Our dealers keep asking for a robot that takes full trays from the kitchen to the tables in mid-size restaurants, where waiters spend most of a shift walking. We'd build about 3,000 a year and sell through the dealers, who also do the repairs. So a technician with hand tools must be able to swap the battery on site in 20 minutes. The dealers need their margin too, so I want the works cost under 2,800 euros.

It should carry three trays of 430 × 320 mm at once, 15 kg each, with dishes up to 170 mm tall, and guests help themselves. Top speed is 1.2 m/s, and a charge lasts 12 hours. Some aisles are only 700 mm wide and it has to turn round in them. Expect uneven tiles, 10 mm door sills and 5 degree ramps. When somebody hits the stop, it must stand still within 0.6 m on a level floor, fully loaded, with the soup still on the tray. It has to notice legs just above the ankle over at least 200 degrees, and things lying on the floor 200 mm ahead of it.

Staff pick the table on the robot itself. Keep it under 1.55 m tall so people can see over it, and under 55 kg empty so two people can lift it into a van. It lives indoors and dry, so IP20 is enough, but soup will get spilled on it. It should find its own charger, and also take a plug by hand; people shove those in with 40 N or so.

## Design

Three trays are 45 kg. I budget 46 kg for the robot, so it weighs 91 kg loaded, or 893 N. On the ramp that asks for 893 × sin 5° = 78 N, plus about 18 N of rolling resistance at 2%.

**Turning round in 700 mm**

The robot has to turn about its own middle. With the fixed axle at the back, say 190 mm behind the centre, the front would sweep a radius of 190 + 279 = 469 mm, which is far too much. I put two driven wheels at mid-length, steer by their difference in speed, and add four castors. The furthest point is then the rear bumper's corner at 306 mm, so the robot turns in a 612 mm circle.

On 165 mm tyres the ramp needs 96 × 0.0825 / 2 = 4.0 N m a wheel, and 1.2 m/s is 139 rpm. A geared motor would be smaller, but it adds a reducer, noise and cost. A direct hub motor gives 6 N m rated and 15 peak, and the cost aim settles it. Each drum runs on two 6804 bearings, one on each side of the tyre's middle. With half the loaded weight on one tyre, the nearer bearing sees about 290 N, and a side force of 223 N at the floor adds 223 × 82.5 / 41 = 449 N, against a static rating of roughly 2.3 kN. The 20 mm axle is clamped on a flat by two M6 screws of about 7.5 kN each. Friction in the round saddle alone holds 15,000 × 0.15 × 0.01 = 22 N m, which is more than the peak torque.

**Keeping the tyres on the tiles**

With six wheels on a rigid frame, a hollow tile leaves a driven wheel hanging. Sprung wheels are the usual cure. But springs that press with the 313 N I want when loaded would also take 313 of the 451 N when empty, and leave the castors only 138 N to steady the body with.

So each side gets a rocker. Its pivot is 120 mm ahead of the axle, and a front castor swivels 66 mm ahead of the pivot. Weight is shared by leverage and grows with the load. A light spring (17 mm of preload at 2 N/mm, 34 N) and a shock absorber act on the tail. The rocker swings 3.75° each way, which moves the tyre 120 × sin 3.75° = 7.8 mm. I estimate that the tyres carry 51% of the weight empty and 35% loaded, still to be tested. The ramp then needs a friction of 96 / 313 = 0.31.

The rocker is forged 6061-T6, because the clamp screws load its crown to about 125 MPa (7.5 kN × 16 mm over 963 mm³). One shape serves both sides. Two dowels 38 mm apart set each pivot bracket. With 0.1 mm of play they hold its toe angle within 0.15°; the play in the pivot's bushes comes on top.

The price is forward stability, since the body stands on the pivots and the rear castors. I estimate that 34 N m holds the rear down when empty. That is 227 N on a shelf's front edge, 150 mm ahead of the pivots.

**Trays and tower**

Four corner posts would stand in the guests' way, and a single rear column would close one side and carry everything as a cantilever. Two side pillars leave front and back open, apart from a guard that stands about 68 mm high behind the lowest shelf. Each pillar has a 24 × 60 mm aluminium extrusion, 853 mm long, on a 5 mm steel deck, and a 6 mm steel crossbeam ties their tops.

The shelves are PC-ABS mouldings on die-cast frames, 256 mm apart. Each has a 420 × 510 mm silicone mat between low lips, so a 430 mm tray can shift only about 44 mm either way. Its middle then stays about 69 mm behind the pivots, which helps stability. Height is tightest under the bridge, with 195 mm above the top mat. The 14-inch touch screen stands above the bridge, leaning back 18°, with the stop button behind it.

**Seeing ankles and floor**

A lidar on the mast would look over legs, and one at each corner costs a second unit. One lidar looks out through a 28 mm slot round the front of the base, from 158 to 186 mm up. The slot's back wall sweeps rearward on both sides, so the lidar sees about 230°. A depth camera in the white band looks 30° down. Its lower limit of 52° meets the floor about 150 mm ahead of the bumper. Two more look up and outward for table edges, and contact strips in both bumpers are the last resort.

**Power and stopping**

A pack of 25.2 V and 24 Ah holds 605 Wh. It stands in a well of the chassis between the wheels, where its weight is lowest. A 20 A breaker parts it from everything.

On the level the stop button first makes the motors brake at 1.5 m/s², then opens the drive relays after a delay. That takes 1.2² / (2 × 1.5) = 0.48 m and a friction of 137 / 313 = 0.44 on the tyres' resting load. If power fails, a relay lays the motors on a 1.2 ohm resistor, and I estimate 0.8 m to rest when loaded, on the level. Down a 5° ramp the resistor alone doesn't stop it. Its 148 N at 1.2 m/s fall with the speed, and only balance the slope's 78 - 18 = 60 N at about 1.2 × 60 / 148 = 0.49 m/s.

Head power and data run up the right pillar, and bridge lamps, shelf sensors and the stop loop up the left. The motor leads pass a 32 mm chassis hole in a grommet, so they come out with the wheel once they are unplugged and their tie under the chassis is cut.

**Making 3,000 a year**

The chassis has a deep well, stand-offs and dozens of screw places. Built up from sheet it would need much welding, so it is die-cast in A380. Thermoformed covers need cheaper tools, but then each needs trimming and glued-on bosses. At this volume I mould them in ABS and PC-ABS, mostly 3 mm thick. Sheet steel brackets are laser cut and bent, which needs no press tools. Castors, shock absorbers, lidar, cameras and computers are bought.

**Soup and hand tools**

The opening over the battery and boards has a kerb 4 mm above the base top, and the lid laps 20 mm past the opening all round. A gutter inside the rear guard drains downward.

Assembly goes upward: drive units, castors and boards on the chassis, then the deck with its uprights, battery, lower covers, bridge, head and pillars, with the shelves last. To change the battery, the technician lifts the lowest mat and undoes four shelf screws, four in the lid, four at the computer and two at the strap. The pack then lifts out with the tower standing. The black fascia is separate from the base top because the pillars trap the latter.

**Against the brief**

The model that follows still lacks the changes asked for below, and they hold up its release.

- Three trays: met, 420 × 510 mm each for trays of 320 × 430 mm. Dish height: met, 195 mm at the worst shelf for dishes of 170 mm.
- 15 kg a shelf: to be tested on the whole path of shelf, frame, brackets and uprights.
- 1.2 m/s: to be tested; the motors have the torque.
- 12 hours: missed with an ageing pack. A new one lasts 12.1 at an average of 50 W, to be tested, but one worn to 80% only 605 × 0.8 / 50 = 9.7. To last 12 hours even then, it must hold 12 × 60 / 0.8 = 900 Wh, if the wheel brakes asked for below take about 5 W each to stay open: 36 Ah, 2 kg more and a pack 50 mm taller, which fits the same well under the deck. Its lead would come out only 15 mm below the deck, so the lead's way to the power board has to be worked out, and so has what the brakes really draw.
- 700 mm aisle: 612 mm as drawn, to be worked out again with the longer nose asked for below.
- 5° ramp: torque met, 4.0 of 6 N m. Grip to be tested. Standing there without power is missed: 78 N pull the loaded robot down against 18 N of rolling resistance, until the wheels have the brakes asked for below.
- 10 mm sill: the base clears it by 18 mm, but from a standstill with full load I estimate a friction near 0.7. I count that as missed; it must be taken rolling. When the robot is stopped at a sill, the controller must back it off and take the sill at 0.4 m/s, which isn't programmed yet. It then carries 91 × 0.4² / 2 = 7.3 J, and lifting the castors' 580 N by 10 mm takes 5.8 J. To be tested for spills and tipping.
- Uneven tiles: a tyre follows about 8 mm, to be tested.
- Stop in 0.6 m: 0.48 m calculated, but a reaction time of 0.1 s would use up the other 0.12 m. To be tested, with full soup bowls and on a greasy floor. A power failure takes longer. If the motion board hangs, the stop is missed: the relays stay closed for about 1.3 s, which can add 1.2 × 1.3 = 1.56 m to the resistor's 0.8 m. A circuit apart from that board must then brake the motors.
- Sight: the lidar's view is met, about 230° where 200° are asked. The floor is seen from 150 mm ahead on the centre line; over the robot's full width that is to be tested.
- Table choice: met, on the touch screen.
- Height: met, 1,375 mm against 1,550. Mass: 46 kg budgeted, which leaves less than 9 kg for all the changes, 2 of them for the battery. To be weighed once the ballast is known.
- Battery in 20 minutes: 14 screws, the computer's plugs and that of the shelf's contact strip, to be timed.
- 40 N plug: the panel is backed by two chassis buttresses, to be tested.
- Finding the charger: a camera and two contacts at the rear serve it, to be tested.
- IP20 and spills: to be tested.
- Works cost: not costed; priced parts and assembly times have to show whether it stays under 2,800 euros. Direct drive, a single lidar, shared left and right parts and bought castors serve it.

Some weak spots come with these choices. Empty and with the wheels held, about 34 N forward at the bridge lifts the rear castors. So does braking at about 3.1 m/s², and a power failure at full speed reaches 148 / 46 = 3.2. Loaded, I estimate that they lift at 2.1 m/s². An emergency stop down a 5° ramp would amount to 1.5 + 0.86 = 2.4. The controller has no rule for ramps yet. On them, marked on its map, it must keep to 0.5 m/s and brake at 0.6 m/s², even in an emergency. That amounts to 0.6 + 0.86 = 1.46 and takes 0.5² / (2 × 0.6) = 0.21 m. Once the drive relays then open, the robot creeps on downhill, until the wheels have the brakes asked for below. The pivots and front castors must still move forward, with ballast low at the rear, until the robot withstands the full stop there, a guest's push and a power failure when empty. The front castors already swivel about 8 mm from the shell, so the nose has to grow with them. How much has to be worked out within the aisle, 55 kg and the tyres' grip, and tested. The shelves' front corners stand up to 19 mm beyond the bumper, and no contact strip guards them. They need strips of their own, which add a plug to the battery change. Their leads and their inputs on the motion board have to be worked out. There is no parking brake, so the robot is switched off on level floors only. Each wheel needs a spring-applied brake that closes without power a set time after the resistor has begun to slow the robot, even if it still rolls down a ramp, strong enough for the loaded ramp but too weak to tip the robot, and a hand release for pushing. Hub and rocker stand only about 9 mm apart, so one of them must give way to it, and its torque is to be tested both empty and loaded.

design.py (build123d, millimetres) builds the pieces and their assembly, and ends with product, the parts list, where each made piece names the folder of its shop programs. Its other words: bodies: what moves as one, the first standing still; joins: how the copies of a body hold; joints: a tree, each at 0 in the pose drawn; holds_by: the pair that keeps a setting, or hand, or load; stops: copies that meet at the end of a range; loops: pins that close a linkage; rolls: how it runs on the floor; springs: their two ends; order: each copy with the way it comes from, and how far; show: about six seconds of the product at work; along: threaded on before the wire is fixed; carries: the load of its use; yearly: how many are made in a year; spec: the ratings, loads, sizes and flows of such a product; drives: what moves each axis; tools: tool points with their payload; harnesses: wires and cables with their ends, holds and runs, cut to length. Part 1 of 4:

FILE: design.py
"""Meal delivery robot: three shelves between two pillars, on two hub motors and four castors. It faces -y; +x is its left."""

import math
from functools import cache

from build123d import *


WALL = 3  # of the large mouldings
GAP = 0.4  # between neighbouring covers
DRAFT = math.tan(math.radians(1))
WELL_D, WELL_WALL, LEG_BOSS = 14.5, 2.5, 11  # sunk screw seats and hollow legs
BOSS_D, PILOT_D = 6.4, 2.3  # for 2.9 thread-forming screws
PITCH = {3: 0.5, 4: 0.7, 5: 0.8, 6: 1}
TAP_DRILL = {3: 2.5, 4: 3.3, 5: 4.2, 6: 5}
CLEAR = {3: 3.4, 4: 4.5, 5: 5.5, 6: 6.6}
STEP_D, STEP_THREAD, STEP_HOLE, STEP_WELL_D = 5.5, 7, 6.3, 16  # M4 step screws hold mouldings to metal: the shoulder, up to 0.1 short of the wall, lets the head nip it and takes the preload

# Base. An outline is a list of corners (x, y, radius); a level is (height, inset, edge radius).
BASE_HALF_W, BASE_HALF_L = 255, 272
BASE_FRONT_CORNER = (52, 70, 190)  # centre and radius
BASE_REAR_CORNER = (95, 115, 150)
SKIRT_Z, SLOT_Z0, SLOT_Z1, BAND_Z, TOP_Z, GUARD_Z = 28, 158, 186, 291.6, 296, 405
SHELL_SEAM_Y, BAND_SEAM_Y = -45, 20
TOP_SEAM_Y, TOP_LAP, TOP_LAP_X, TOP_LAP_T = -72, (68, 14, 2), 179, 1.8  # the fascia lifts off ahead of the pillars; the base top laps under it
BAND_NOSE_Z, BAND_DIP_Z = 247, 228
BAND_NOSE = [(-92, BAND_DIP_Z - 1, 0), (92, BAND_DIP_Z - 1, 0), (72, BAND_NOSE_Z, 6), (-72, BAND_NOSE_Z, 6)]  # between the camera scoops
BAND_EDGE = [(-400, BAND_DIP_Z, 0), (-157, BAND_DIP_Z, 10), (-134, 270, 8), (-72, BAND_Z, 40), (132, BAND_Z, 0), (135, GUARD_Z - 1, 12), (400, GUARD_Z - 1, 0), (400, 600, 0), (-400, 600, 0)]
TOP_LEVELS = [(219, 3.8, 0), (276, 4.8, 14), (290, 22, 30), (TOP_Z, 85, 0)]
TOP_SLOPE = [(-330, 100, 0), (330, 100, 0), (330, 330, 0), (-30, 330, 0), (-257, 268, 24), (-330, 200, 0)]  # the top falls to the front and rolls over between the scoops
BUMPER_Z0, BUMPER_Z1, BUMPER_OUT, BUMPER_WALL, BUMPER_END_Y = 29, 58, 7, 2.5, 135
BUMPER_CHAMFER = (16, 11)  # along and down, at the front bumper's ends
BUMPER_LIP = [(BUMPER_Z1 + 0.2, 1, 0), (BUMPER_Z1 + 1, -3, 0), (BUMPER_Z1 + 2, -2.9, 0), (BUMPER_Z1 + 4, 1.2, 0)]  # the bead over the front bumper
STRIP_Z, REAR_STRIP_LEAD_X = (BUMPER_Z0 + BUMPER_Z1) / 2, 70
NOSE_AT = (0, -258, 131)
NOSE_POCKET = [(-37, -19, 8), (37, -19, 8), (62, 40, 3), (-62, 40, 3)]
NOSE_WINDOW = [(-35, -17, 7), (35, -17, 7), (50, 19, 5), (-50, 19, 5)]
SLIT_W, SLIT_MOUTH_W, SLIT_Z0, SLIT_Z1, SLIT_SILL = 76, 98, 198, 216, 7.5  # the floor camera's pocket; its sill lies so far under the lenses
SCOOP_AT, SCOOP_TURN, SCOOP_TILT = (127, -221, 250), 25, 40  # middle of a camera window; it looks outward and up
SCOOP_WINDOW, WINDOW_T = (78, 22, 10), 1.5
WHEEL_COVER = [(-108, 30, 6), (108, 30, 6), (103, 128, 60), (58, 183, 40), (-58, 183, 40), (-103, 128, 60)]  # from the side
WHEEL_COVER_OUT = 6
SIDE_LIGHT = [(-102, 66, 5), (-72, 66, 5), (-68, 122, 50), (-46, 168, 3), (-62, 168, 5), (-98, 126, 55)]
SIDE_BOARD_AT = (240, -85, 98)

# Pillars, seen from the side
PILLAR_IN, PILLAR_TURN_X, PILLAR_OUT, PILLAR_SEAM_Z = 219, 250.5, 262.5, 530
PILLAR = [(-69, BAND_Z + GAP, 22), (131, BAND_Z + GAP, 14), (131, 420, 400), (88, 995, 40), (152, 1046, 20), (136, 1156, 36), (52, 1156, 50), (-44, 1050, 110), (-69, 500, 900)]
PILLAR_EDGE = (1, 18, 18, 12, 24, 42, 12, 2, 2)  # inset of each edge where the flank turns
PILLAR_FACE = (46, 50, 50, 28, 58, 72, 38, 16, 16)  # and on the outer face
PILLAR_RIBS, TONGUE, TONGUE_T = (420, 700, 950), (110, 16, 2), 1.8  # ribs bear on the upright; the lower cover laps behind the upper
LINER_GROOVE = [(-50, 304, 0), (-48, 304, 0), (-48, 500, 0), (-24, 1030, 0), (-26, 1030, 0), (-50, 500, 0)]

# Shelves
SHELF_Z0, SHELF_PITCH = 336, 256
SHELF_Z = [SHELF_Z0 + k * SHELF_PITCH for k in range(3)]
SHELF_W, SHELF_L, SHELF_R, SHELF_Y, SHELF_EDGE, SHELF_WALL = 436, 526, 110, -7, 10, 3.5
LIP_H, FRONT_LIP, SIDE_LIP, LIP_RAMP = 12, 136, 280, 20
MAT, MAT_T = (SHELF_W - 16, SHELF_L - 16, SHELF_R - 8), 1
SCREW_ROWS = (SHELF_Z[0], PILLAR_SEAM_Z - 20, SHELF_Z[1], SHELF_Z[2], 1030)  # of the pillar covers; the shelves' edges hide three
PILLAR_SCREWS = [*((248, -14, z) for z in SCREW_ROWS), *((x, 80, z) for x, z in zip((248, 246, 244, 232, 248), SCREW_ROWS))]
SHELF_SENSOR, SHELF_SENSOR_Y, SHELF_SENSOR_RISE, SHELF_LENS_D = (22, 12, 6), 77, 70, 6  # in the left pillar, one over each shelf

# Bridge: its middle section is swept on a radius
BRIDGE_Z0, BRIDGE_SEAM_Z, BRIDGE_Z1, BRIDGE_SWEEP_Y, BRIDGE_REAR_Y = 1044, 1051, 1190, 640, 150
BRIDGE_HALF_W = PILLAR_IN - GAP
BRIDGE = [(-59, BRIDGE_Z0, 4), (220, BRIDGE_Z0, 0), (220, 1290, 0), (170, 1290, 0), (-33, 1098, 30), (-62, BRIDGE_SEAM_Z, 0)]
BRIDGE_BACK = [(-200, 1000, 0), (BRIDGE_REAR_Y - 15, 1000, 0), (BRIDGE_REAR_Y, BRIDGE_SEAM_Z, 0), (131, BRIDGE_Z1, 14), (-200, BRIDGE_Z1, 0)]
BRIDGE_ARCH = [(-300, 990, 0), (300, 990, 0), (300, 1100, 0), (140, 1204, 90), (-140, 1204, 90), (-300, 1100, 0)]
HOLLOW_Z = 1100
HOLLOW = [(-120, -90, 20), (120, -90, 20), (120, 40, 26), (-120, 40, 26)]  # the speaker housing stands in it
HOLLOW_LEVELS = [(BRIDGE_Z1 + 10, (-22, -40, -22, -40), 0), (HOLLOW_Z + 14, (-3, -16, -3, -16), 0), (HOLLOW_Z, 0, 0)]
RECESS, RECESS_DEPTH = [(-186, -94, 20), (186, -94, 20), (186, 44, 10), (-186, 44, 10)], 4  # the shallow step round the hollow
ARROW = [(118, 1055, 0.8), (187, 1055, 2), (191, 1084, 1), (176, 1069, 12)]  # a bridge light, from the front
ARROW_BOARD_AT = (160, -16, 1063)
NECK_W, NECK_Y0, NECK_Y1, NECK_Z1, BAFFLE_Y = 186, -14, 39, 1152, -8
NECK_MID_Z = (HOLLOW_Z + NECK_Z1) / 2
GRILLE, GRILLE_T, GRILLE_HOLE, GRILLE_PITCH = (180, 46, 6), 0.6, 2.5, 4.5
SPEAKER_X, SPEAKER_CUT, SPEAKER_PITCH = 63, 37, 33
COLLAR, COLLAR_Y, COLLAR_H = (150, 46, 12), 14, 9.4  # two halves close the gap under the head
SHOULDER_HOLES = [(201, 65), (196, 55)]
STOP_AT, STOP_HOLE_D = (114, 102, BRIDGE_Z1), 22.3  # IEC 60947-5-1 panel hole

# Head: x across, y up the screen, z out of the glass
HEAD_AT, HEAD_TILT = (0, -4, 1269), 18
HEAD_W, HEAD_H, HEAD_R, HEAD_SEAM, HEAD_T = 344, 226, 28, 9, 24
SCREEN_W, SCREEN_H, GLASS_T, GLASS_INSET = 310, 174, 1.1, 4  # 14-inch 16:9 panel
LCD = (SCREEN_W + 8, SCREEN_H + 10, 1)
FACE_CAMERA_AT, FACE_CAMERA_PITCH = (-57, 100), 22
HUMP_W, HUMP_T = 210, 66  # over the display computer
POD, POD_Y, POD_T, SKY_CAMERA_DEPTH, LENS_HOLE_D = (46, 84, 6), 62, 60, 38, 18.3  # the ceiling camera looks out of its top, over the screen's edge
RIM_DRAFT, MICROPHONES, MICROPHONE_PITCH, MICROPHONE_DEPTH = 1, 6, 26, 14  # sound ports in the top edge
HEAD_SCREWS = [(s * x, y) for x, y in ((163, -28), (163, 70), (95, 100)) for s in (-1, 1)]
HEAD_SEAT = 13
HEAD_MOUNTS = [(x, y) for x in (-32, 32) for y in (-30, -6)]
HEAD_BOARD_AT, HEAD_BOARD_HOLES = (0, -8, -52), (124, 56)

# Chassis and running gear
CHASSIS_Z, CHASSIS_T, CHASSIS_RIM_Z, CHASSIS_INSET, CHASSIS_HALF_W, CHASSIS_REAR_Y = 104, 4, 82, 9, 240, 256
CHASSIS_UNDER = CHASSIS_Z - CHASSIS_T
BATTERY, BATTERY_Z, PAD, PAD_T, PAD_SQUEEZE = (126, 176, 100), 34, (40, 150, 3), 8, 2.5
BATTERY_FLOOR = BATTERY_Z - CHASSIS_T  # the battery stands in a well and lifts out through the deck
STRAP_T, STRAP_SCREW_Y = 1.5, 101
TRACK, TYRE_D, TYRE_W = 404, 165, 44
AXLE_Z = TYRE_D / 2
AXLE_D, AXLE_MID_D, AXLE_END, AXLE_FLAT, GROOVE_W, GROOVE_FLOOR = 20, 23, -66, 8, 8, 2.5  # along the axle, 0 is the tyre's middle
BEARING_OD, BEARING_W, BEARING_AT = 32, 7, (-30, 11)  # 6804
SEAT_D, JOURNAL_D, STATOR_SEAT_D = BEARING_OD - 0.02, AXLE_D - 0.015, AXLE_MID_D + 0.02  # N7 for the rings that turn, g6 for those that stand still, n6
DRUM_OD, DRUM_BORE, DRUM_FACE, FLANGE_D, LID_PCD, LID_SCREWS, LID_T = 132, 122, -27, 146, 137, 6, 3.5
LID_FACE, LID_SEAT, END_FLOAT = DRUM_FACE, BEARING_AT[0], 0.2  # the lid does not pinch the bearings
SEAL_CORD, SEAL_GROOVE_D, SEAL_GROOVE = 1.5, 119.6, (LID_FACE + 0.9, LID_FACE + 2.9)  # the O-ring is squeezed 20%
# Each rocker carries a hub motor behind its pivot and a front castor ahead of it. Levers and springs give the tyres 51% of the empty weight and 35% with 45 kg aboard.
# 34 N m keep the rear castors down: 228 N on a shelf's front edge, or braking at 3.1 m/s2 empty and 2.1 loaded. The controller keeps to 1, and to 1.5 in an emergency.
ROCKER_X, ROCKER_W, ROCKER_WEB, HUB_W, PIN_D, BUSH_D = 150, 20, 6, 24, 10, 12
PIVOT, EYE, TOWER_EYE = (-120, 140), (107, 60), (107, 180)  # y and z
EYE_D, ROCKER_SWING, DAMPER_STROKE, SPRING_SEATS = 8, 3.75, 15, (20, 101)  # a tyre rises or drops 10 against the castors
DAMPER_L = TOWER_EYE[1] - EYE[1]
SPRING_OD, SPRING_WIRE, SPRING_COILS, SPRING_FREE = 28, 2.4, 10, 98  # 2 N/mm, 34 N on the rocker's tail
CLAMP, CLAMP_T, CLAMP_PITCH, CROWN = (50, 20, 0), 15, 32, 27  # the rocker's crown stands so high over the axle's centre
CLEVIS_T, CLEVIS_IN, CLEVIS_L, CLEVIS_PITCH = 4, 26.8, 50, 20
DOWEL_D, DOWEL_L, DOWEL_PITCH, DOWEL_PLAY = 5, 12, 38, 0.1  # two dowels under each clevis set the wheel's toe within 0.15 degrees
DOWEL_SEAT_D = DOWEL_D - 0.02  # P7: the dowels are pressed into the chassis, whose holes are open below
CLIP_AT = CLEVIS_IN / 2 + CLEVIS_T + 0.3
TOWER_T, TOWER_W, TOWER_X, TOWER_SCREW_X, TOWER_PITCH = 5, 30, 135, 115, 15
FRONT_CASTOR, REAR_CASTOR, CASTOR_D, CASTOR_TRAIL, CASTOR_PLATE, CASTOR_HOLES = (86, -186), (125, 190), 75, 20, 60, (48, 48)
ARM_T, ARM_Y, ARM_PAD, ARM_PITCH = 6, -177, 42, 24  # the castor arm, under the rocker's nose
POSTS, POST_D, POST_THREAD = [(90, -92), (205, 112)], 14, 14
LEAD_HOLE, STRIP_HOLE, LEAD_HOLE_D = (90, -52), (0, -146), 32  # the motor's plugs pass its grommet
RESISTOR_AT, RESISTOR, RESISTOR_HOLES = (-102, 235.5), (49, 28, 15), (39.7, 21.4)
FRONT_SEATS, FRONT_SEAT_Z = [(196, -128), (88, -236)], 141  # hollow stand-offs of the chassis, under blind bosses of the front shell
REAR_LEGS = [(217, 142), (184, 192)]
TOP_WELLS, FASCIA_WELLS = [(-176, -45), (176, -45)], [(-176, -104), (0, -172), (176, -104)]
REAR_OPENING = [(-215, -200, 0), (215, -200, 0), (215, 120, 4), (140, 226, 16), (-140, 226, 16), (-215, 120, 4)]  # in the rear shell's top; it clears the posts
COVER_SCREWS, RIM_SCREW_Z = (-35, 55), 91
PANEL, PANEL_SCREW_X, PANEL_SCREW_RISE = (150, 94, 6), 66, 74  # the dock panel; heights count from its lower screws
PANEL_RIBS = [(51, 12), (81, 14)]  # height and depth; they span between two buttresses of the chassis
DOCK_AT, SWITCH_AT, SOCKET_AT, BREAKER_AT, DOCK_CAMERA_AT = (42, 36), (36, 65), (0, 65), (-36, 65), (0, 34)
CONTACT_D, CONTACT_HEAD, CONTACT_STUD, CONTACT_NUTS = 22, 3, 16, (1, 6.5)  # a wide washer lies under the first nut, and a ring terminal is jammed between the two
LINER_APEX, LINER_END, LINER_SCREWS = -160, (250, -66), [(42, -124), (122, -94)]
LIDAR_AT, LIDAR_HOLES, LIDAR_FOOT_X, LIDAR_OPENING = (0, -198, 131), 40, 44, 66
NOSE_CAMERA_Y = -253
CAMERA, CAMERA_PITCH, CAMERA_SOCKET_X, SENSOR_T, SENSOR_W = (80, 20, 20), 30, 31, 1.5, 44  # depth camera and its brackets
FLOOR_CAMERA_AT, FLOOR_CAMERA_TILT = (0, -260, 213), -30  # it sees from 8 to 52 degrees down: the floor from 145 before the bumper

# Boards: middle, size and hole pattern
BOARD_Z, BOARD_T = 118, 1.6
POWER_AT, POWER_SIZE, POWER_HOLES = (-58, 172), (150, 96), (140, 86)
MOTION_AT, MOTION_SIZE, MOTION_HOLES = (80, 172), (90, 80), (80, 70)
DRIVER_AT, DRIVER_SIZE, DRIVER_HOLES, MOTOR_PLUG_PEG = (106, 30), (56, 120), (46, 110), (8, -50.4)
BREAKER_PLUG_AT, BREAKER_PLUG_PEG = (40, -21), (6.2, 2.3)  # on the power board: Mega-Fit 2 x 1
LIGHT_SIZE, LIGHT_PITCH = (44, 12), 36

# Deck and frame
DECK_Z, DECK_T, DECK_INSET, DECK_FRONT_Y = 207, 5, 8, -238
DECK_UNDER = DECK_Z - DECK_T
BAND_SCREWS, GUARD_SCREWS = [(60, -205), (205, -92)], [(216, 150), (110, 238)]  # the guard's lie in wells of the base top, which they hold too
GROMMETS, GROMMET_D = [(0, -133), (-120, 121), (85, 120)], 40
GUTTER, GUTTER_END_Y, GUTTER_Z, DRAINS = (412, 448, 70), 126, 198, (20, 55)  # what runs down inside the rear guard leaves by drains at these angles
SERVICE_AT, SERVICE, SERVICE_HOLES = (0, 56), (280, 336, 14), (300, 308)  # opening under the lowest shelf, over the battery, its plug, all boards and fuses
KERB_Z, SERVICE_LID_Z, SERVICE_LAP = 300, 303, 20  # a kerb keeps spills out of it; air leaves under the lid's skirt
LID_RESTS = [(0, SERVICE_AT[1] + s * (SERVICE[1] + SERVICE_LAP) / 2, SERVICE_LID_Z) for s in (-1, 1)]
DECK_WINDOWS = [(BATTERY[0] + 5, BATTERY[1] + 10, 6, 0, 0), (62, 126, 4, -109, 29), (62, 126, 4, 109, 29)]  # size, radius and middle
DECK_BAY = [(-90, 118, 6), (48, 118, 6), (48, 150, 6), (138, 150, 6), (138, 222, 6), (-138, 222, 6), (-138, 150, 6), (-90, 150, 6)]  # a hand goes straight down to the battery's plug and the fuses
COMPUTER_AT, COMPUTER, COMPUTER_HOLES = (0, 10), (150, 100, 38), (144, 114)
UPRIGHT_X, UPRIGHT_Y, UPRIGHT, UPRIGHT_TOP, PORT_PITCH = 234, 30, (24, 60), 1060, 34
FOOT, FOOT_T, FOOT_HOLE = 42, 5, 29
ANGLE, ANGLE_T, ANGLE_L, ANGLE_HOLE, FRAME_SCREW_X, FRAME_PITCH = (30, 20), 5, 110, 11, 196, 90  # shelf bracket
SPACER_D, SPACER_SHANK, ANGLE_X, LINER_SCREW_DROP = 12, 7, PILLAR_IN - 0.2, 15  # spacers pressed into the bracket pass freely through the liner and bear on the upright
LINER_SLIDE = 2  # the liner is placed by its lowest screws; slots let the rest move so far each way, for shrinkage and warmth
FRAME, FRAME_BEAM, FRAME_T, FRAME_DROP, FRAME_SEAT = (420, 470, 70), 34, 3, 20, 8
SHELF_SCREWS = [(x, k * (FRAME[1] - FRAME_BEAM) / 2) for x in (-155, 0, 155) for k in (-1, 0, 1) if x or k]
SHELF_FREE_HOLE = 7  # the two middle screws place a shelf on its frame; the front and rear rows leave room for shrinkage and warmth
BEAM_T, BEAM_W = 6, 56
BEAM_TOP = UPRIGHT_TOP + BEAM_T
BRIDGE_WELL, UNDER_WELL = (80, 24), (150, UPRIGHT_Y)
STAND_T, STAND_W, STAND_SCREW_Y, STAND_PITCH = 3, 44, 32, 28  # the stop button's bracket
STEM_T, STEM_Y, STEM_W, STEM_FOOT_W, STEM_SCREW, STEM_KNEE_Z, STEM_L = 5, 20, 90, 136, (58, 42), 1139, 116  # neck bracket
NECK_WELL = (30, 1120)


# ---------------------------------------------------------------- outlines and drafted bodies

ON_Z = (Align.CENTER, Align.CENTER, Align.MIN)
UNDER_Z = (Align.CENTER, Align.CENTER, Align.MAX)
SIDES = (-1, 1)
UP, DOWN, FRONT, REAR = (0, 0, 1), (0, 0, -1), (0, -1, 0), (0, 1, 0)
FAR = 2000


def both_sides(points, *z):
    return [(s * p[0], *p[1:], *z) for p in points for s in SIDES]


def oblong(w, h, r, x=0, y=0):
    return [(x - w / 2, y - h / 2, r), (x + w / 2, y - h / 2, r), (x + w / 2, y + h / 2, r), (x - w / 2, y + h / 2, r)]


def outline(corners, inset=0):
    """The face inside counter-clockwise corners, with its edges moved in by inset (one number, or one an edge)."""
    n, edges, ends = len(corners), [], []
    insets = inset if isinstance(inset, tuple) else (inset,) * n
    points = [Vector(c[0], c[1]) for c in corners]
    for k, p in enumerate(points):
        a, b = (p - points[k - 1]).normalized(), (points[(k + 1) % n] - p).normalized()
        turn = math.atan2(a.cross(b).Z, a.dot(b))
        p += (b * insets[k - 1] - a * insets[k]) / math.sin(turn)
        r = corners[k][2] and max(corners[k][2] - math.copysign(1, turn) * min(insets[k - 1], insets[k], key=abs), 0.3 * corners[k][2])
        reach = r * math.tan(abs(turn) / 2)
        ends.append((p - a * reach, p + (b - a).normalized() * (r / math.cos(turn / 2) - r), p + b * reach))
    for k, (start, mid, end) in enumerate(ends):
        if corners[k][2]:
            edges.append(Edge.make_three_point_arc(start, mid, end))
        edges.append(Edge.make_line(end, ends[(k + 1) % n][0]))
    return Face(Wire(edges))


def base_plan(inset=0):
    """The base's oval of ten tangent arcs."""
    edges = []
    for way, (cx, cy, r) in ((-1, BASE_FRONT_CORNER), (1, BASE_REAR_CORNER)):
        a, b, r, centre = BASE_HALF_W - inset, BASE_HALF_L - inset, r - inset, Vector(cx, cy)
        side_r = (cy**2 + (a - cx) ** 2 - r**2) / (2 * (a - cx - r))
        end_r = (cx**2 + (b - cy) ** 2 - r**2) / (2 * (b - cy - r))
        u, v = (centre - Vector(a - side_r, 0)).normalized(), (centre - Vector(0, b - end_r)).normalized()
        half = [Vector(a, 0), Vector(a - side_r, 0) + (u + Vector(1, 0)).normalized() * side_r, centre + u * r, centre + (u + v).normalized() * r, centre + v * r]
        points = [p * way for p in (*half, Vector(0, b), *(Vector(-p.X, p.Y) for p in half[::-1]))]
        edges += [Edge.make_three_point_arc(*points[k : k + 3]) for k in range(0, 10, 2)]
    return Face(Wire(edges))


def walled(levels, t, past):
    """The levels of the room inside a wall t; it runs on past the open end."""
    way, many = math.copysign(1, levels[-1][0] - levels[0][0]), max(len(i) if isinstance(i, tuple) else 1 for _, i, _ in levels)
    rows = [(z * way, i if isinstance(i, tuple) else (i,) * many, r) for z, i, r in levels]
    slopes = [[(q - p) / (b[0] - a[0]) for p, q in zip(a[1], b[1])] for a, b in zip(rows, rows[1:])]
    out = []
    for k, (z, insets, r) in enumerate(rows):
        near = slopes[max(k - 1, 0) : k + 1]
        a, b = (math.atan(sum(s) / many) for s in (near[0], near[-1]))
        shift = -past if k == 0 else -t if k == len(slopes) else -t * math.sin((a + b) / 2) / math.cos((b - a) / 2)
        moved = tuple(max(i + s[e] * shift + t * math.hypot(1, s[e]) for s in near) for e, i in enumerate(insets))
        out.append(((z + shift) * way, moved if many > 1 else moved[0], r and max(r - t, 0.8)))
    return out


def body(plan, levels, t=0, on=Plane.XY, past=1):
    """A drafted solid through levels, from its open to its closed end; with t, the room inside that wall."""
    levels = walled(levels, t, past) if t else levels
    with BuildPart() as solid:
        loft([Pos(0, 0, z) * (plan(i) if callable(plan) else outline(plan, i)) for z, i, _ in levels], ruled=True)
        for z, _, r in levels:
            if r:
                fillet([e for e in solid.edges() if all(abs((e @ u).Z - z) < 1e-3 for u in (0, 0.5, 1))], r)
    return on * solid.part


def zone(x0=-FAR, x1=FAR, y0=-FAR, y1=FAR, z0=-FAR, z1=FAR):
    return Solid.make_box(x1 - x0, y1 - y0, z1 - z0, Plane((x0, y0, z0)))


def prism(corners, z0, z1, on=Plane.XY, inset=0):
    return on * Solid.extrude(Pos(0, 0, z0) * outline(corners, inset), (0, 0, z1 - z0))


def facing(at, turn, tilt, side=1):
    """A plane that looks to the front, turned outward and tilted up."""
    return Plane(Pos(side * at[0], *at[1:]) * Rot(0, 0, side * turn) * Rot(90 - tilt, 0, 0))


def along(at, way):
    return Plane(tuple(at), z_dir=tuple(way))


def rod(at, way, d, length, taper=0):
    """A pin from at along way; taper is its draft in degrees."""
    return Solid.make_cone(d / 2, d / 2 + length * taper * DRAFT, length, along(at, way)) if taper else Solid.make_cylinder(d / 2, length, along(at, way))


def well(at, way, length, t=0, d=WELL_D):
    """A sunk screw seat that stands on at; with t, the room inside that wall."""
    return rod(Vector(at) + Vector(way) * t, way, d - 2 * t, length, 1.5)


def tapped(at, way, size, thread, drilled=0):
    """A tapped hole, through or with its drilled depth and point."""
    if not drilled:
        return rod(Vector(at) - Vector(way), way, size, thread + 2)
    r = TAP_DRILL[size] / 2
    return along(at, way) * turned([(0, 0), (size / 2, 0), (size / 2, thread), (r, thread), (r, drilled), (0, drilled + 0.6 * r)])


def turned(profile):
    """A solid of revolution about z from points (radius, z)."""
    return Solid.revolve(Face(Wire.make_polygon([(r, 0, z) for r, z in profile])), 360, Axis.Z)


def grid(at, pitch):
    return [(at[0] + i * pitch[0] / 2, at[1] + j * pitch[1] / 2) for i in SIDES for j in SIDES]


def bend_radius(t):
    return 1.5 * t if t > 4 else t


def bent(path, t):
    """The section of a bent sheet in XZ: it lies to the left of path."""
    points, r = [Vector(p) for p in path], bend_radius(t)
    ways = [(b - a).normalized() for a, b in zip(points, points[1:])]
    near, far = [], []
    for p, a, b in zip(points, [ways[0], *ways], [*ways, ways[-1]]):
        turn, q = a.cross(b).Z, p + Vector(0, 0, 1).cross(a + b) * (t / (1 + a.dot(b)))
        near.append((p.X, p.Y, turn and (r + t if turn > 0 else r)))
        far.append((q.X, q.Y, turn and (r if turn > 0 else r + t)))
    return Plane.XZ * outline(near + far[::-1])


def step(point, length, angle):
    return (point[0] + length * math.cos(math.radians(angle)), point[1] + length * math.sin(math.radians(angle)))


def add_wells(seats, way, length, skin, hole=STEP_HOLE):
    """Adds sunk screw seats to the part being built."""
    d = STEP_WELL_D if hole == STEP_HOLE else WELL_D
    for at in seats:
        add(well(at, way, length, 0, d) & skin)
        add([well(at, way, length, WELL_WALL, d), rod(Vector(at) - Vector(way), way, hole, 5)], mode=Mode.SUBTRACT)


def add_bosses(tips, way, length, pilot, skin=None, d=BOSS_D, hole=PILOT_D):
    """Adds screw bosses to the part being built; they run from their tips along way into the wall."""
    for at in tips:
        add(rod(at, way, d, length, 1) & skin if skin else rod(at, way, d, length, 1))
        add(rod(at, way, hole, pilot, -0.5), mode=Mode.SUBTRACT)


def add_legs(feet, way, length, skin):
    """Adds hollow legs to the part being built; each ends in a boss for a 4.2 thread-forming screw."""
    add_wells([Vector(at) + Vector(way) * LEG_BOSS for at in feet], way, length, skin, 2.5)
    add_bosses(feet, way, LEG_BOSS + 1, LEG_BOSS + 3, d=8.6, hole=3.4)


def cut(*tools):
    for tool in tools:
        add(tool, mode=Mode.SUBTRACT)


HEAD = facing(HEAD_AT, 0, HEAD_TILT)
NOSE = facing(NOSE_AT, 0, 2)
SCOOPS = [facing(SCOOP_AT, SCOOP_TURN, SCOOP_TILT, s) for s in SIDES]
DOCK = facing((0, CHASSIS_REAR_Y - (RIM_SCREW_Z - CHASSIS_RIM_Z) * 1.5 * DRAFT, RIM_SCREW_Z), 180, 1.5)
CAMERAS = [*(s.offset(-WALL - 1) for s in SCOOPS), facing(FLOOR_CAMERA_AT, 0, FLOOR_CAMERA_TILT)]
NOSE_CAMERA = facing((0, NOSE_CAMERA_Y, NOSE_AT[2]), 0, 0)
SIDE_BOARDS = [Plane(at, UP, (s, 0, 0)) for s, at in zip(SIDES, both_sides([SIDE_BOARD_AT]))]  # the lit faces of the light boards
ARROW_BOARDS = [facing(ARROW_BOARD_AT, 0, 0, s) for s in SIDES]
SPEAKERS = [facing((SPEAKER_X, BAFFLE_Y, NECK_MID_Z), 0, 0, s) for s in SIDES]
SLIT_SEAT = CAMERAS[2].offset(WINDOW_T + 0.5)
SKY_CAMERA = Plane(Pos(0, POD_Y + POD[1] / 2 - (SKY_CAMERA_DEPTH - HEAD_T + 4) * DRAFT, -SKY_CAMERA_DEPTH) * Rot(-91, 0, 0))  # these two in the head's frame
RIM_SLOPE = RIM_DRAFT / (HEAD_T - HEAD_SEAM)
EARS = Plane((0, HEAD_H / 2 - (MICROPHONE_DEPTH - HEAD_SEAM) * RIM_SLOPE, -MICROPHONE_DEPTH), (1, 0, 0), (0, 1, -RIM_SLOPE))
SHELF_SENSORS = [Plane((PILLAR_IN + WALL, SHELF_SENSOR_Y, z + SHELF_SENSOR_RISE), UP, (1, 0, 0)) for z in SHELF_Z]


# ---------------------------------------------------------------- the skin: each cover's outer body, or with t the room inside it


@cache
def skirt_skin(top, t=0):
    return body(base_plan, [(SKIRT_Z, 0, 0), (top, (top - SKIRT_Z) * DRAFT, 5)], t)


@cache
def flank(t=0):
    """The lower shells' wall, run on upward and downward."""
    return body(base_plan, [(0, t - SKIRT_Z * DRAFT, 0), (DECK_Z, t + (DECK_Z - SKIRT_Z) * DRAFT, 0)])


@cache
def front_shell_skin(t=0):
    with BuildPart() as skin:
        add(skirt_skin(SLOT_Z0, t))
        cut(body(NOSE_POCKET, [(16, (-8, -18, -1, -18), 0), (0, 0, 0)], -t, NOSE))
    return skin.part


@cache
def band_skin(t=0):
    return body(base_plan, [(GUARD_Z, 1 - (GUARD_Z - SLOT_Z1) * DRAFT, 0), (SLOT_Z1, 1, 6)], t)


@cache
def top_skin(t=0):
    w, h, r = SCOOP_WINDOW
    with BuildPart() as skin:
        add(body(base_plan, TOP_LEVELS, t))
        add(prism(TOP_SLOPE, -300, 300, Plane.YZ, t), mode=Mode.INTERSECT)
        for scoop in SCOOPS:
            cut(body(oblong(w + 6, h + 4, r), [(30, (-8, -32, -40, -32), 0), (0, 0, 0)], -t, scoop))
    return skin.part


@cache
def wheel_cover_skin(t=0):
    with BuildPart() as skin:
        add(body(WHEEL_COVER, [(PILLAR_IN + 10 - t, t, 0), (PILLAR_OUT + 8, t + 0.8, 0)], on=Plane.YZ))
        add(flank(t - WHEEL_COVER_OUT), mode=Mode.INTERSECT)
    return skin.part


@cache
def bumper_skin(t=0):
    return body(base_plan, [(BUMPER_Z0 + t, t - BUMPER_OUT, 6 - t), (BUMPER_Z1 - t, t - BUMPER_OUT, 6 - t)])


@cache
def pillar_skin(t=0):
    return body(PILLAR, [(PILLAR_IN, 0, 0), (PILLAR_TURN_X, PILLAR_EDGE, 0), (PILLAR_OUT, PILLAR_FACE, 0)], t, Plane.YZ)


@cache
def shelf_skin(t=0):
    return body(oblong(SHELF_W, SHELF_L, SHELF_R), [(-SHELF_EDGE, 0, 0), (0, SHELF_EDGE * 2 * DRAFT, 4)], t)


@cache
def bridge_front(t=0):
    with BuildPart() as skin:
        sweep_axis = Axis((0, BRIDGE_SWEEP_Y, 0), UP)
        revolve((Plane.YZ * outline(BRIDGE, t)).rotate(sweep_axis, -40), sweep_axis, 80)
    return skin.part


@cache
def bridge_skin(t=0):
    with BuildPart() as skin:
        add(bridge_front(t))
        add(prism(BRIDGE_BACK, -400, 400, Plane.YZ, t), mode=Mode.INTERSECT)
        add(prism(BRIDGE_ARCH, -400, 400, Plane.XZ, t), mode=Mode.INTERSECT)
        cut(body(HOLLOW, HOLLOW_LEVELS, -t), body(RECESS, [(BRIDGE_Z1 + 10, -22, 0), (HOLLOW_Z, 0, 0)], -t) - bridge_front(RECESS_DEPTH + t))
    return skin.part


@cache
def neck_skin(t=0):
    w, h, r = GRILLE
    with BuildPart() as skin:
        add(body(oblong(NECK_W, NECK_Z1 - HOLLOW_Z - GAP, 9, y=NECK_MID_Z), [(-NECK_Y1, 0, 0), (-NECK_Y0, (NECK_Y1 - NECK_Y0) * DRAFT, 1.5)], t, Plane.XZ))
        cut(body(oblong(w - 4, h - 4, r - 2, y=NECK_MID_Z), [(1 - NECK_Y0, -0.3, 0), (-BAFFLE_Y, 0, 0)], -t, Plane.XZ))
    return skin.part


@cache
def bezel_skin(t=0):
    return body(oblong(HEAD_W, HEAD_H, HEAD_R), [(-HEAD_SEAM, 0, 0), (0, 0.3, 2.5)], t)


@cache
def head_back_skin(t=0):
    foot = (HUMP_T - HEAD_T + 4) * math.tan(math.radians(HEAD_TILT))  # the hump's underside lies level over the neck
    with BuildPart() as skin:
        add(body(oblong(HEAD_W, HEAD_H, HEAD_R), [(-HEAD_SEAM, 0, 0), (-HEAD_T, 1, 5)], t))
        add(body(oblong(HUMP_W, 170, 24, y=-21), [(4 - HEAD_T, 0, 0), (-HUMP_T, foot, 4)], t))
        add(body(oblong(*POD, y=POD_Y), [(4 - HEAD_T, 0, 0), (-POD_T, (POD_T - HEAD_T + 4) * DRAFT, 4)], t))
    return skin.part


# ---------------------------------------------------------------- covers of the base


def liner_line(behind):
    """All that lies behind the lidar slot's back wall."""
    x, y = LINER_END
    reach = LINER_APEX + (y - LINER_APEX) * 300 / x
    return [(-300, reach + behind, 0), (0, LINER_APEX + behind, 60), (300, reach + behind, 0), (300, 400, 0), (-300, 400, 0)]


def wheel_arches(lap=9):
    arch = [(y, z if z > BUMPER_Z1 else -60, r) for y, z, r in WHEEL_COVER]
    return [prism(arch, s * (PILLAR_IN + 10), s * 400, Plane.YZ, lap) for s in SIDES]


def make_front_shell():
    with BuildPart() as shell:
        add(front_shell_skin())
        add(body(base_plan, BUMPER_LIP) & zone(y1=-BUMPER_END_Y - BUMPER_CHAMFER[0]))
        cut(front_shell_skin(WALL), zone(y0=SHELL_SEAM_Y - GAP), prism(liner_line(22), CHASSIS_Z, SLOT_Z1), *wheel_arches())
        add_bosses(both_sides(FRONT_SEATS, FRONT_SEAT_Z), UP, 15, 14.5, d=7.6, hole=3.4)
        cut(prism(oblong(LIDAR_OPENING, 200, 30, y=LIDAR_AT[1] + 100 - LIDAR_OPENING / 2), LIDAR_AT[2], SLOT_Z1))  # open to the rear, so that the shell slides off past the lidar
        cut(body(NOSE_WINDOW, [(2, 3.8, 0), (-WALL - 2, 4.1, 0)], on=facing(NOSE_AT, 0, 0)))
        cut(rod((0, -BASE_HALF_L - 1, STRIP_Z), REAR, 9, 6))  # the contact strip's lead
    return shell.part


def make_rear_shell():
    top = SLOT_Z1 - GAP
    with BuildPart() as shell:
        add(skirt_skin(top))
        cut(skirt_skin(top, WALL), zone(y1=SHELL_SEAM_Y), prism(REAR_OPENING, top - 5, top + 1), *wheel_arches())
        add_legs(both_sides(REAR_LEGS, CHASSIS_Z), UP, 90, skirt_skin(top, 1))
        with BuildSketch(Plane.XZ.offset(-BASE_HALF_L)):
            with Locations((0, RIM_SCREW_Z + 50)):
                RectangleRounded(124, 60, 8)  # for the dock panel
            with Locations((0, 72)), GridLocations(10, 0, 15, 1):
                SlotOverall(16, 4, rotation=90)  # air inlet
        extrude(amount=14, mode=Mode.SUBTRACT)
        cut(rod((REAR_STRIP_LEAD_X, BASE_HALF_L, STRIP_Z), FRONT, 9, 12))
    return shell.part


def over_band():
    return prism(BAND_EDGE, -400, 400, Plane.YZ) - prism(BAND_NOSE, 200, 401, Plane.XZ)


def slit_ramp(drop):
    """The room over the pocket's sloping floor, or over a plane so far under it."""
    sill, lip = SLIT_SEAT.from_local_coords((0, -SLIT_SILL, 0)), Vector(0, 1 - BASE_HALF_L, SLIT_Z0)
    return Plane(lip, (1, 0, 0), Vector(1, 0, 0).cross(sill - lip)).offset(-drop) * zone(z0=0)


def slit_pocket():
    flare = (SLIT_MOUTH_W - SLIT_W) / 2
    funnel = body(oblong(SLIT_W, 40, 3, y=SLIT_Z1 - 20), [(BASE_HALF_L - 16, 0, 0), (BASE_HALF_L - 6, -0.2, 0), (BASE_HALF_L, (-0.4, -flare, -0.4, -flare), 0)], on=Plane.XZ)
    return funnel & slit_ramp(0) & (SLIT_SEAT * zone(z0=0))


def slit_coring():
    """Hollows the pocket's floor from below."""
    return body(oblong(SLIT_W + 2, 9, 1, y=10.5 - BASE_HALF_L), [(SLOT_Z1 - 1, 0, 0), (SLIT_Z1, 0.5, 0)]) - slit_ramp(WELL_WALL)


def make_front_band():
    with BuildPart() as band:
        add(band_skin())
        cut(band_skin(WALL), over_band(), zone(y0=BAND_SEAM_Y - GAP))
        cut(prism(liner_line(4), SLOT_Z0, DECK_Z) & zone(-190, 190))
        housing = body(oblong(SLIT_W + 8, 35, 2, y=-BASE_HALF_L), [(SLOT_Z1 + 1, 0, 0), (SLIT_Z1 + WELL_WALL, 0.6, 0)])
        add(housing & band_skin(1) & (SLIT_SEAT * zone(z0=0)))
        cut(slit_pocket(), slit_coring())
        add_bosses(both_sides(BAND_SCREWS, DECK_UNDER), DOWN, 14, 13)
    return band.part


def make_rear_guard():
    x, y, r = BASE_REAR_CORNER
    with BuildPart() as guard:
        add(band_skin())
        cut(band_skin(WALL), over_band(), zone(y1=BAND_SEAM_Y))
        add(body(oblong(*GUTTER), [(SLOT_Z1 + 1, -2.2, 0), (GUTTER_Z, -2, 0)]) & (along((0, GUTTER_END_Y, SLOT_Z1), (0, 1, -0.2)) * zone(z0=0)))
        cut(body(oblong(*GUTTER), [(SLOT_Z1 - 1, 0, 0), (GUTTER_Z + 1, -0.25, 0)]))
        cut(*(prism(oblong(POST_D + 4, 200, 8, px, py + POST_D / 2 - 98), SLOT_Z1 - 5, SLOT_Z1 + 5) for px, py in both_sides(POSTS[1:])))  # it slides off past the posts
        cut(*(rod(at, UP, 5, 9) for at in both_sides([step((x, y), r - 7, angle) for angle in DRAINS], SLOT_Z1 - 1)))
        add_bosses(both_sides(GUARD_SCREWS, DECK_UNDER), DOWN, 14, 13, d=8.4, hole=3.4)
    return guard.part


def make_slot_liner():
    top = SLOT_Z1 - GAP
    with BuildPart() as liner:
        add(body(liner_line(0), [(SLOT_Z0, 0, 0), (top, 0.5, 0)]))
        cut(body(liner_line(0), [(SLOT_Z0 + WELL_WALL, 3, 0), (top + 1, 2.5, 0)]), prism(liner_line(24), CHASSIS_Z, SLOT_Z1))
        add(flank(8), mode=Mode.INTERSECT)
        add_legs(both_sides(LINER_SCREWS, DECK_UNDER), DOWN, 40, zone(z0=SLOT_Z0))  # it hangs from the deck
    return liner.part


def scoop_holes():
    """The cameras' openings, drawn along the mould's pull."""
    w, h, _ = SCOOP_WINDOW
    plan = oblong(w - 8, (h - 6) * math.sin(math.radians(SCOOP_TILT)), 4)
    return [body(plan, [(-12, 0.6, 0), (8, -0.4, 0)], on=Plane(p.origin, p.x_dir, UP)) for p in SCOOPS]


def camera_notch():
    """In the fascia's skirt, behind the band: room for the floor camera."""
    return body(oblong(CAMERA[0] + 10, 30, 0, y=-BASE_HALF_L), [(SLIT_Z1, -0.5, 0), (BAND_DIP_Z, 0, 0)])


def past_seam(way):
    """The room behind the fascia (1) or ahead of the base top (-1); each edge leans for draft."""
    return along((0, TOP_SEAM_Y - way * GAP / 2, TOP_Z), (0, way, -DRAFT)) * zone(z0=0)


def top_laps(t, inset=0):
    """The room of the two laps, from a depth t under the skin upward."""
    return [prism(oblong(*TOP_LAP, s * TOP_LAP_X, TOP_SEAM_Y), TOP_Z - 15, GUARD_Z, inset=inset) - body(base_plan, TOP_LEVELS, t) for s in SIDES]


@cache
def whole_top():
    under = top_skin(1) + zone(z1=TOP_LEVELS[0][0] + 5)
    with BuildPart() as top:
        add(top_skin())
        add(body(oblong(*SERVICE, *SERVICE_AT), [(TOP_Z - 8, -2.4, 0), (KERB_Z, -2.2, 0)]))
        add([body(oblong(2.4, 104, 0.8, s * (PILLAR_IN - 2), UPRIGHT_Y + 10), [(TOP_Z - 8, 0, 0), (TOP_Z - GAP, 0.2, 0)]) for s in SIDES])  # kerbs before the uprights
        add_bosses([(x, y, SERVICE_LID_Z) for x, y in grid(SERVICE_AT, SERVICE_HOLES)], DOWN, 14, 10)
        add([rod(at, DOWN, 5.6, 12, 1) for at in LID_RESTS])
        cut(top_skin(WALL), upright_notches(), scoop_holes(), camera_notch())
        add_wells([(x, y, DECK_Z) for x, y in TOP_WELLS + FASCIA_WELLS], UP, 95, under)
        add_wells(both_sides(GUARD_SCREWS, DECK_Z), UP, 95, under, CLEAR[4])
        cut(body(oblong(*SERVICE, *SERVICE_AT), [(TOP_Z - 10, 0, 0), (KERB_Z + 1, -0.25, 0)]))
    return top.part


def make_base_top():
    with BuildPart() as top:
        add(whole_top())
        add([lap & top_skin(WALL - 1) for lap in top_laps(WALL + 1)])
        cut(past_seam(-1))
        add([lap & top_skin(WALL + 0.2) for lap in top_laps(WALL + 0.2 + TOP_LAP_T)])
    return top.part


def make_fascia():
    with BuildPart() as fascia:
        add(whole_top())
        cut(past_seam(1))
    return fascia.part


@cache
def service_lid_skin(t=0):
    w, l, r = SERVICE
    return body(oblong(w + 2 * SERVICE_LAP, l + 2 * SERVICE_LAP, 2 * r), [(TOP_Z + 1.5 - SERVICE_LID_Z, 0, 0), (WELL_WALL, 0.3, 3.5)], t)


def make_service_lid():
    with BuildPart() as lid:
        add(service_lid_skin())
        cut(service_lid_skin(WELL_WALL), [rod((x, y - SERVICE_AT[1], 0.3), DOWN, 8, 1, 20) for x, y, _ in LID_RESTS])  # room for the sprues' stubs on its rests
        with GridLocations(*SERVICE_HOLES, 2, 2):
            Hole(CLEAR[3] / 2)
    return lid.part


def upright_notches():
    return [body(oblong(200, 84, 3, s * (PILLAR_IN + 102), UPRIGHT_Y + 10), [(DECK_Z - 60, -1.5, 0), (TOP_Z + 5, 0.5, 0)]) for s in SIDES]


def cover_seats(side=1):
    return [(side * (CHASSIS_HALF_W - 0.2), y, RIM_SCREW_Z) for y in COVER_SCREWS]


@cache
def make_left_wheel_cover():
    with BuildPart() as cover:
        add(wheel_cover_skin())
        cut(wheel_cover_skin(WELL_WALL), flank(-0.2))
        add_wells(cover_seats(), (1, 0, 0), 30, wheel_cover_skin(1))
        cut(chassis_skin(), prism(SIDE_LIGHT, PILLAR_IN, PILLAR_OUT, Plane.YZ, 3))
    return cover.part


def mirrored(piece):
    with BuildPart() as other:
        add(piece)
        mirror(about=Plane.YZ, mode=Mode.REPLACE)
    return other.part


def make_right_wheel_cover():
    return mirrored(make_left_wheel_cover())


def light_screws(board):
    return [board.from_local_coords((s * LIGHT_PITCH / 2, 0, 0)) for s in SIDES]


@cache
def make_left_side_lens():
    with BuildPart() as lens:
        add(body(SIDE_LIGHT, [(PILLAR_IN + 10, -0.4, 0), (PILLAR_OUT + 8, 0.4, 0)], on=Plane.YZ))
        add(flank(-WHEEL_COVER_OUT - 2), mode=Mode.INTERSECT)
        cut(flank(-WHEEL_COVER_OUT))
        add_bosses(light_screws(SIDE_BOARDS[1]), (1, 0, 0), 20, 8, flank(-WHEEL_COVER_OUT - 1), 4.6, 1.75)
    return lens.part


def make_right_side_lens():
    return mirrored(make_left_side_lens())


def bumper(part_of):
    with BuildPart() as strip:
        add(bumper_skin())
        cut(bumper_skin(BUMPER_WALL), flank())
        add(part_of, mode=Mode.INTERSECT)
    return strip.part


def front_bumper_reach(inset=0):
    along_y, down = BUMPER_CHAMFER
    ends = [(-400, 0, 0), (-BUMPER_END_Y, 0, 0), (-BUMPER_END_Y, BUMPER_Z1 - down, 0), (-BUMPER_END_Y - 2 * along_y, BUMPER_Z1 + down, 0), (-400, BUMPER_Z1 + down, 0)]
    return prism(ends, -400, 400, Plane.YZ, inset)


def make_front_bumper():
    return bumper(front_bumper_reach())


def make_rear_bumper():
    return bumper(zone(y0=BUMPER_END_Y))


def plate(corners, t):
    with BuildPart() as flat:
        extrude(outline(corners), t)
    return flat.part


def make_nose_window():
    return plate(NOSE_WINDOW, WINDOW_T)


def make_scoop_window():
    return plate(oblong(*SCOOP_WINDOW), WINDOW_T)


def make_slit_window():
    return plate(oblong(SLIT_W + 6, 17, 2, y=-2), WINDOW_T)


PANEL_SCREWS = both_sides([(PANEL_SCREW_X, 0), (PANEL_SCREW_X, PANEL_SCREW_RISE)])


def make_dock_panel():
    with BuildPart() as panel:
        add(body(oblong(*PANEL, y=PANEL[1] / 2 - 8), [(0, 0, 0), (WALL, WALL * DRAFT, 1)]))
        add([body(oblong(2 * PANEL_SCREW_X - 13, 2.2, 0.6, y=y), [(1, 0, 0), (-deep, 0.25, 0)]) for y, deep in PANEL_RIBS])
        for places, d in ((PANEL_SCREWS, STEP_HOLE), (both_sides([DOCK_AT]), CLEAR[5]), ([SWITCH_AT], 20.2), ([SOCKET_AT, BREAKER_AT], 12.2), ([DOCK_CAMERA_AT], LENS_HOLE_D)):
            with Locations(*places):
                Hole(d / 2)
    return panel.part


def make_dock_contact():
    r, head, stud = CONTACT_D / 2, CONTACT_HEAD, CONTACT_STUD
    with BuildPart() as contact:
        add(turned([(0, -stud), (1.9, -stud), (2.5, 0.6 - stud), (2.5, -2), (1.9, -2), (1.9, 0), (r, 0), (r, head - 1), (r - 1, head), (0, head)]))
    return contact.part


# ---------------------------------------------------------------- pillars and shelves


def pillar_seats(side=1, z0=0, z1=FAR):
    return [(side * x, y, z) for x, y, z in PILLAR_SCREWS if z0 < z < z1]


def pillar_half(upper):
    """The room on one side of the seam, which leans for draft."""
    way = 1 if upper else -1
    return Plane((PILLAR_IN, 0, PILLAR_SEAM_Z + way * 0.5), (1, 0, -way * 0.5 * DRAFT), (0.5 * DRAFT, 0, way)) * zone(z0=0)


def pillar_foot_notch():
    return body(oblong(82, 30, 2, UPRIGHT_Y + 10, BAND_Z), [(PILLAR_IN - 1, -0.6, 0), (UPRIGHT_X + UPRIGHT[0] / 2 + 0.5, 0, 0)], on=Plane.YZ)


def tongue(x0, x1, inset=0):
    return prism(oblong(*TONGUE, 10, PILLAR_SEAM_Z), x0, x1, Plane.YZ, inset)

@cache
def pillar_cover(upper):
    with BuildPart() as cover:
        add(pillar_skin())
        cut(pillar_skin(WALL), pillar_foot_notch())
        add(pillar_half(upper), mode=Mode.INTERSECT)
        add_bosses(pillar_seats(z0=PILLAR_SEAM_Z) if upper else pillar_seats(z1=PILLAR_SEAM_Z), (1, 0, 0), 15, 10, pillar_skin(1.5))
        for z in PILLAR_RIBS:
            if (z > PILLAR_SEAM_Z) == upper:
                add(body(oblong(400, 1.4, 0, y=z), [(UPRIGHT_X + UPRIGHT[0] / 2 + 0.2, 0, 0), (PILLAR_OUT, -0.25, 0)], on=Plane.YZ) & pillar_skin(1.5))
        if not upper:
            face = PILLAR_OUT - WALL - 0.2
            add([tongue(face - TONGUE_T, face), tongue(face, face + 1) & pillar_half(False)])
    return cover.part


def make_left_upper_pillar():
    return pillar_cover(True)


def make_left_lower_pillar():
    return pillar_cover(False)


def make_right_upper_pillar():
    return mirrored(pillar_cover(True))


def make_right_lower_pillar():
    return mirrored(pillar_cover(False))


def angle_screws(side=1):
    return [(side * ANGLE_X, UPRIGHT_Y + k * PORT_PITCH / 2, z - FRAME_DROP - ANGLE_HOLE) for z in SHELF_Z for k in SIDES]


def liner_screws(side=1):
    return [(side * PILLAR_IN, UPRIGHT_Y + k * PORT_PITCH / 2, z - LINER_SCREW_DROP) for z in SHELF_Z for k in SIDES]


@cache
def plain_liner():
    with BuildPart() as liner:
        add(pillar_skin(WALL + GAP))
        add(zone(PILLAR_IN, PILLAR_IN + WALL, z0=TOP_Z + GAP, z1=BRIDGE_SEAM_Z), mode=Mode.INTERSECT)
        add_wells(pillar_seats(), (-1, 0, 0), 32, zone(x0=PILLAR_IN + 1), CLEAR[3])
        for s, high in ((-1, 9), (1, 3.5)):  # ribs that straddle the upright
            rib = oblong(1.8, BRIDGE_Z0 - TOP_Z - 20, 0, UPRIGHT_Y + s * (UPRIGHT[1] / 2 + 1.1), (BRIDGE_Z0 + TOP_Z) / 2)
            add(body(rib, [(UPRIGHT_IN - 1, 0, 0), (UPRIGHT_IN + high, 0.2, 0)], on=Plane.YZ))
        with BuildSketch(Plane.YZ.offset(PILLAR_IN)):
            for places, d in ((angle_screws(), SPACER_D + 1), (liner_screws(), STEP_HOLE)):
                with Locations(*(at[1:] for at in places[:2])):
                    Circle(d / 2)
                with Locations(*(at[1:] for at in places[2:])):
                    SlotCenterToCenter(2 * LINER_SLIDE, d, rotation=90)
        extrude(amount=WALL, mode=Mode.SUBTRACT)
        cut(body(LINER_GROOVE, [(PILLAR_IN - 0.2, -0.1, 0), (PILLAR_IN + 0.7, 0.3, 0)], on=Plane.YZ))
    return liner.part


def make_left_pillar_liner():
    with BuildPart() as liner:
        add(plain_liner())
        cut([rod(p.origin, -p.z_dir, SHELF_LENS_D + 0.3, WALL) for p in SHELF_SENSORS])
    return liner.part


def make_right_pillar_liner():
    return mirrored(plain_liner())


def shelf_seats():
    return [(x, y, -FRAME_SEAT) for x, y in SHELF_SCREWS]


def make_shelf():
    with BuildPart() as shelf:
        add(shelf_skin())
        for turn, out, length in ((0, SHELF_L, FRONT_LIP), (90, SHELF_W, SIDE_LIP), (180, SHELF_L, FRONT_LIP), (270, SHELF_W, SIDE_LIP)):
            edge, lean, half = -out / 2, 2 * DRAFT, length / 2
            section = [(edge + 4 * lean, 4 - SHELF_EDGE, 0), (edge + 4.4, 4 - SHELF_EDGE, 0), (edge + 3.6, LIP_H, 1.2), (edge + (SHELF_EDGE + LIP_H) * lean, LIP_H, 1.2)]
            ramps = [(-half - 1.25 * LIP_RAMP, -4.5, 0), (half + 1.25 * LIP_RAMP, -4.5, 0), (half - 1, LIP_H + 1, 0), (1 - half, LIP_H + 1, 0)]
            add(Rot(0, 0, turn) * (prism(section, -300, 300, Plane.YZ) & prism(ramps, 0, 300, Plane.XZ)))
        cut(shelf_skin(SHELF_WALL))
        add_wells(shelf_seats(), UP, 10, shelf_skin(1))
        cut([rod((x, y, z), UP, SHELF_FREE_HOLE, WELL_WALL) for x, y, z in shelf_seats() if y])
        cut([rod((x, y, -SHELF_WALL), UP, 10.5, SHELF_WALL, 2) for x, y in frame_screws()])  # under the mat: four screws free shelf and frame as one
    return shelf.part


def make_shelf_mat():
    return plate(oblong(*MAT), MAT_T)


@cache
def frame_skin(t=0):
    w, l, r = FRAME
    top, window = FRAME_DROP - SHELF_WALL, ((w - 3 * FRAME_BEAM) / 2, (l - 3 * FRAME_BEAM) / 2)
    with BuildPart() as skin:
        add(body(oblong(w, l, r), [(top, 0, 0), (0, 3 * top * DRAFT, FRAME_T + 1)], t))
        for x, y in grid((0, 0), (window[0] + FRAME_BEAM, window[1] + FRAME_BEAM)):
            cut(body(oblong(*window, 30, x, y), [(-1, -t - 3 * (top + 3) * DRAFT, 0), (top + 2, -t, 0)]))
        fillet([e for w in skin.faces().sort_by(Axis.Z)[0].inner_wires() for e in w.edges()], FRAME_T + 1 - t)
    return skin.part


def frame_screws():
    return both_sides([(FRAME_SCREW_X, UPRIGHT_Y - SHELF_Y + k * FRAME_PITCH / 2) for k in SIDES])


FRAME_TAPS = [((x, y, FRAME_DROP - FRAME_SEAT), DOWN, 4, FRAME_DROP - FRAME_SEAT) for x, y in SHELF_SCREWS]


def shelf_frame_casting():
    with BuildPart() as frame:
        add(frame_skin())
        cut(frame_skin(FRAME_T))
        add([rod(at, DOWN, 9, FRAME_DROP - FRAME_SEAT - 1, 2) for at, *_ in FRAME_TAPS])
        cut(*(rod((x, y, -0.1), UP, CLEAR[5], FRAME_T + 1, 3) for x, y in frame_screws()), *(rod(at, DOWN, TAP_DRILL[4] - 0.1, 8, -3) for at, *_ in FRAME_TAPS))
    return frame.part


def drilled(blank, holes):
    with BuildPart() as piece:
        add(blank)
        add([tapped(*hole) for hole in holes], mode=Mode.SUBTRACT)
    return piece.part


def make_shelf_frame():
    return drilled(shelf_frame_casting(), FRAME_TAPS)


# ---------------------------------------------------------------- bridge and head


def make_bridge_top():
    with BuildPart() as top:
        add(bridge_skin())
        cut(bridge_skin(WALL))
        add(zone(-BRIDGE_HALF_W, BRIDGE_HALF_W, z0=BRIDGE_SEAM_Z), mode=Mode.INTERSECT)
        cut(*bridge_ends())
        add_wells(both_sides([BRIDGE_WELL], BEAM_TOP), UP, 40, bridge_skin(1))
        cut(prism(oblong(STEM_W + 6, 34, 3, y=13), HOLLOW_Z - WALL - 1, HOLLOW_Z + 1))
        arrow = prism(ARROW, 0, 80, Plane.XZ)
        cut(arrow, arrow.mirror(Plane.YZ))
        cut(rod(STOP_AT, DOWN, STOP_HOLE_D, WALL + 1), *(rod((x, y, HOLLOW_Z), UP, 3, 70, 0.7) for x, y in both_sides(SHOULDER_HOLES)))
    return top.part


def bridge_ends():
    """The room beyond the bridge's open ends, which lean for draft."""
    return [Plane((s * BRIDGE_HALF_W, 0, 1156), z_dir=(s, 0, -0.5 * DRAFT)) * zone(z0=0) for s in SIDES]


def make_bridge_bottom():
    with BuildPart() as bottom:
        add(bridge_skin())
        cut(bridge_skin(WALL))
        add(body(oblong(2 * BRIDGE_HALF_W, 600, 0), [(BRIDGE_SEAM_Z, 0, 0), (BRIDGE_Z0 - 1, 0.3, 0)]), mode=Mode.INTERSECT)
        add_wells(both_sides([UNDER_WELL], UPRIGHT_TOP), DOWN, 20, bridge_skin(1))
        for x in (-180, -60, 60, 180):  # ribs
            add(body(oblong(1.8, 140, 0, x, 68), [(BRIDGE_Z0 + 2, 0, 0), (BRIDGE_Z0 + 11, 0.2, 0)]))
    return bottom.part


def arrow_flange():
    return prism(oblong(82, 33, 3, 155, BRIDGE_SEAM_Z + 18), -20, 80, Plane.XZ)


@cache
def make_left_arrow_lens():
    with BuildPart() as lens:
        add(body(ARROW, [(5, 0.05, 0), (55, 0.55, 0)], on=Plane.XZ) & bridge_front(0.5))
        add(arrow_flange() & bridge_front(WALL))
        cut(bridge_front(WALL + 1.4), zone(z1=BRIDGE_SEAM_Z + 1.5))
        add_bosses(light_screws(ARROW_BOARDS[1]), FRONT, 30, 8, bridge_front(WALL + 0.7), 4.6, 1.75)
    return lens.part


def make_right_arrow_lens():
    return mirrored(make_left_arrow_lens())


def neck_seats():
    return both_sides([(NECK_WELL[0], STEM_Y - STEM_T, NECK_WELL[1])])


def neck_notch():
    return body(oblong(STEM_W + 6, 200, 0, y=NECK_MID_Z), [(-NECK_Y1 - 1, -0.8, 0), (3, 0, 0)], on=Plane.XZ)


def speaker_screws():
    return [p.from_local_coords(at) for p in SPEAKERS for at in grid((0, 0), (SPEAKER_PITCH, SPEAKER_PITCH))]
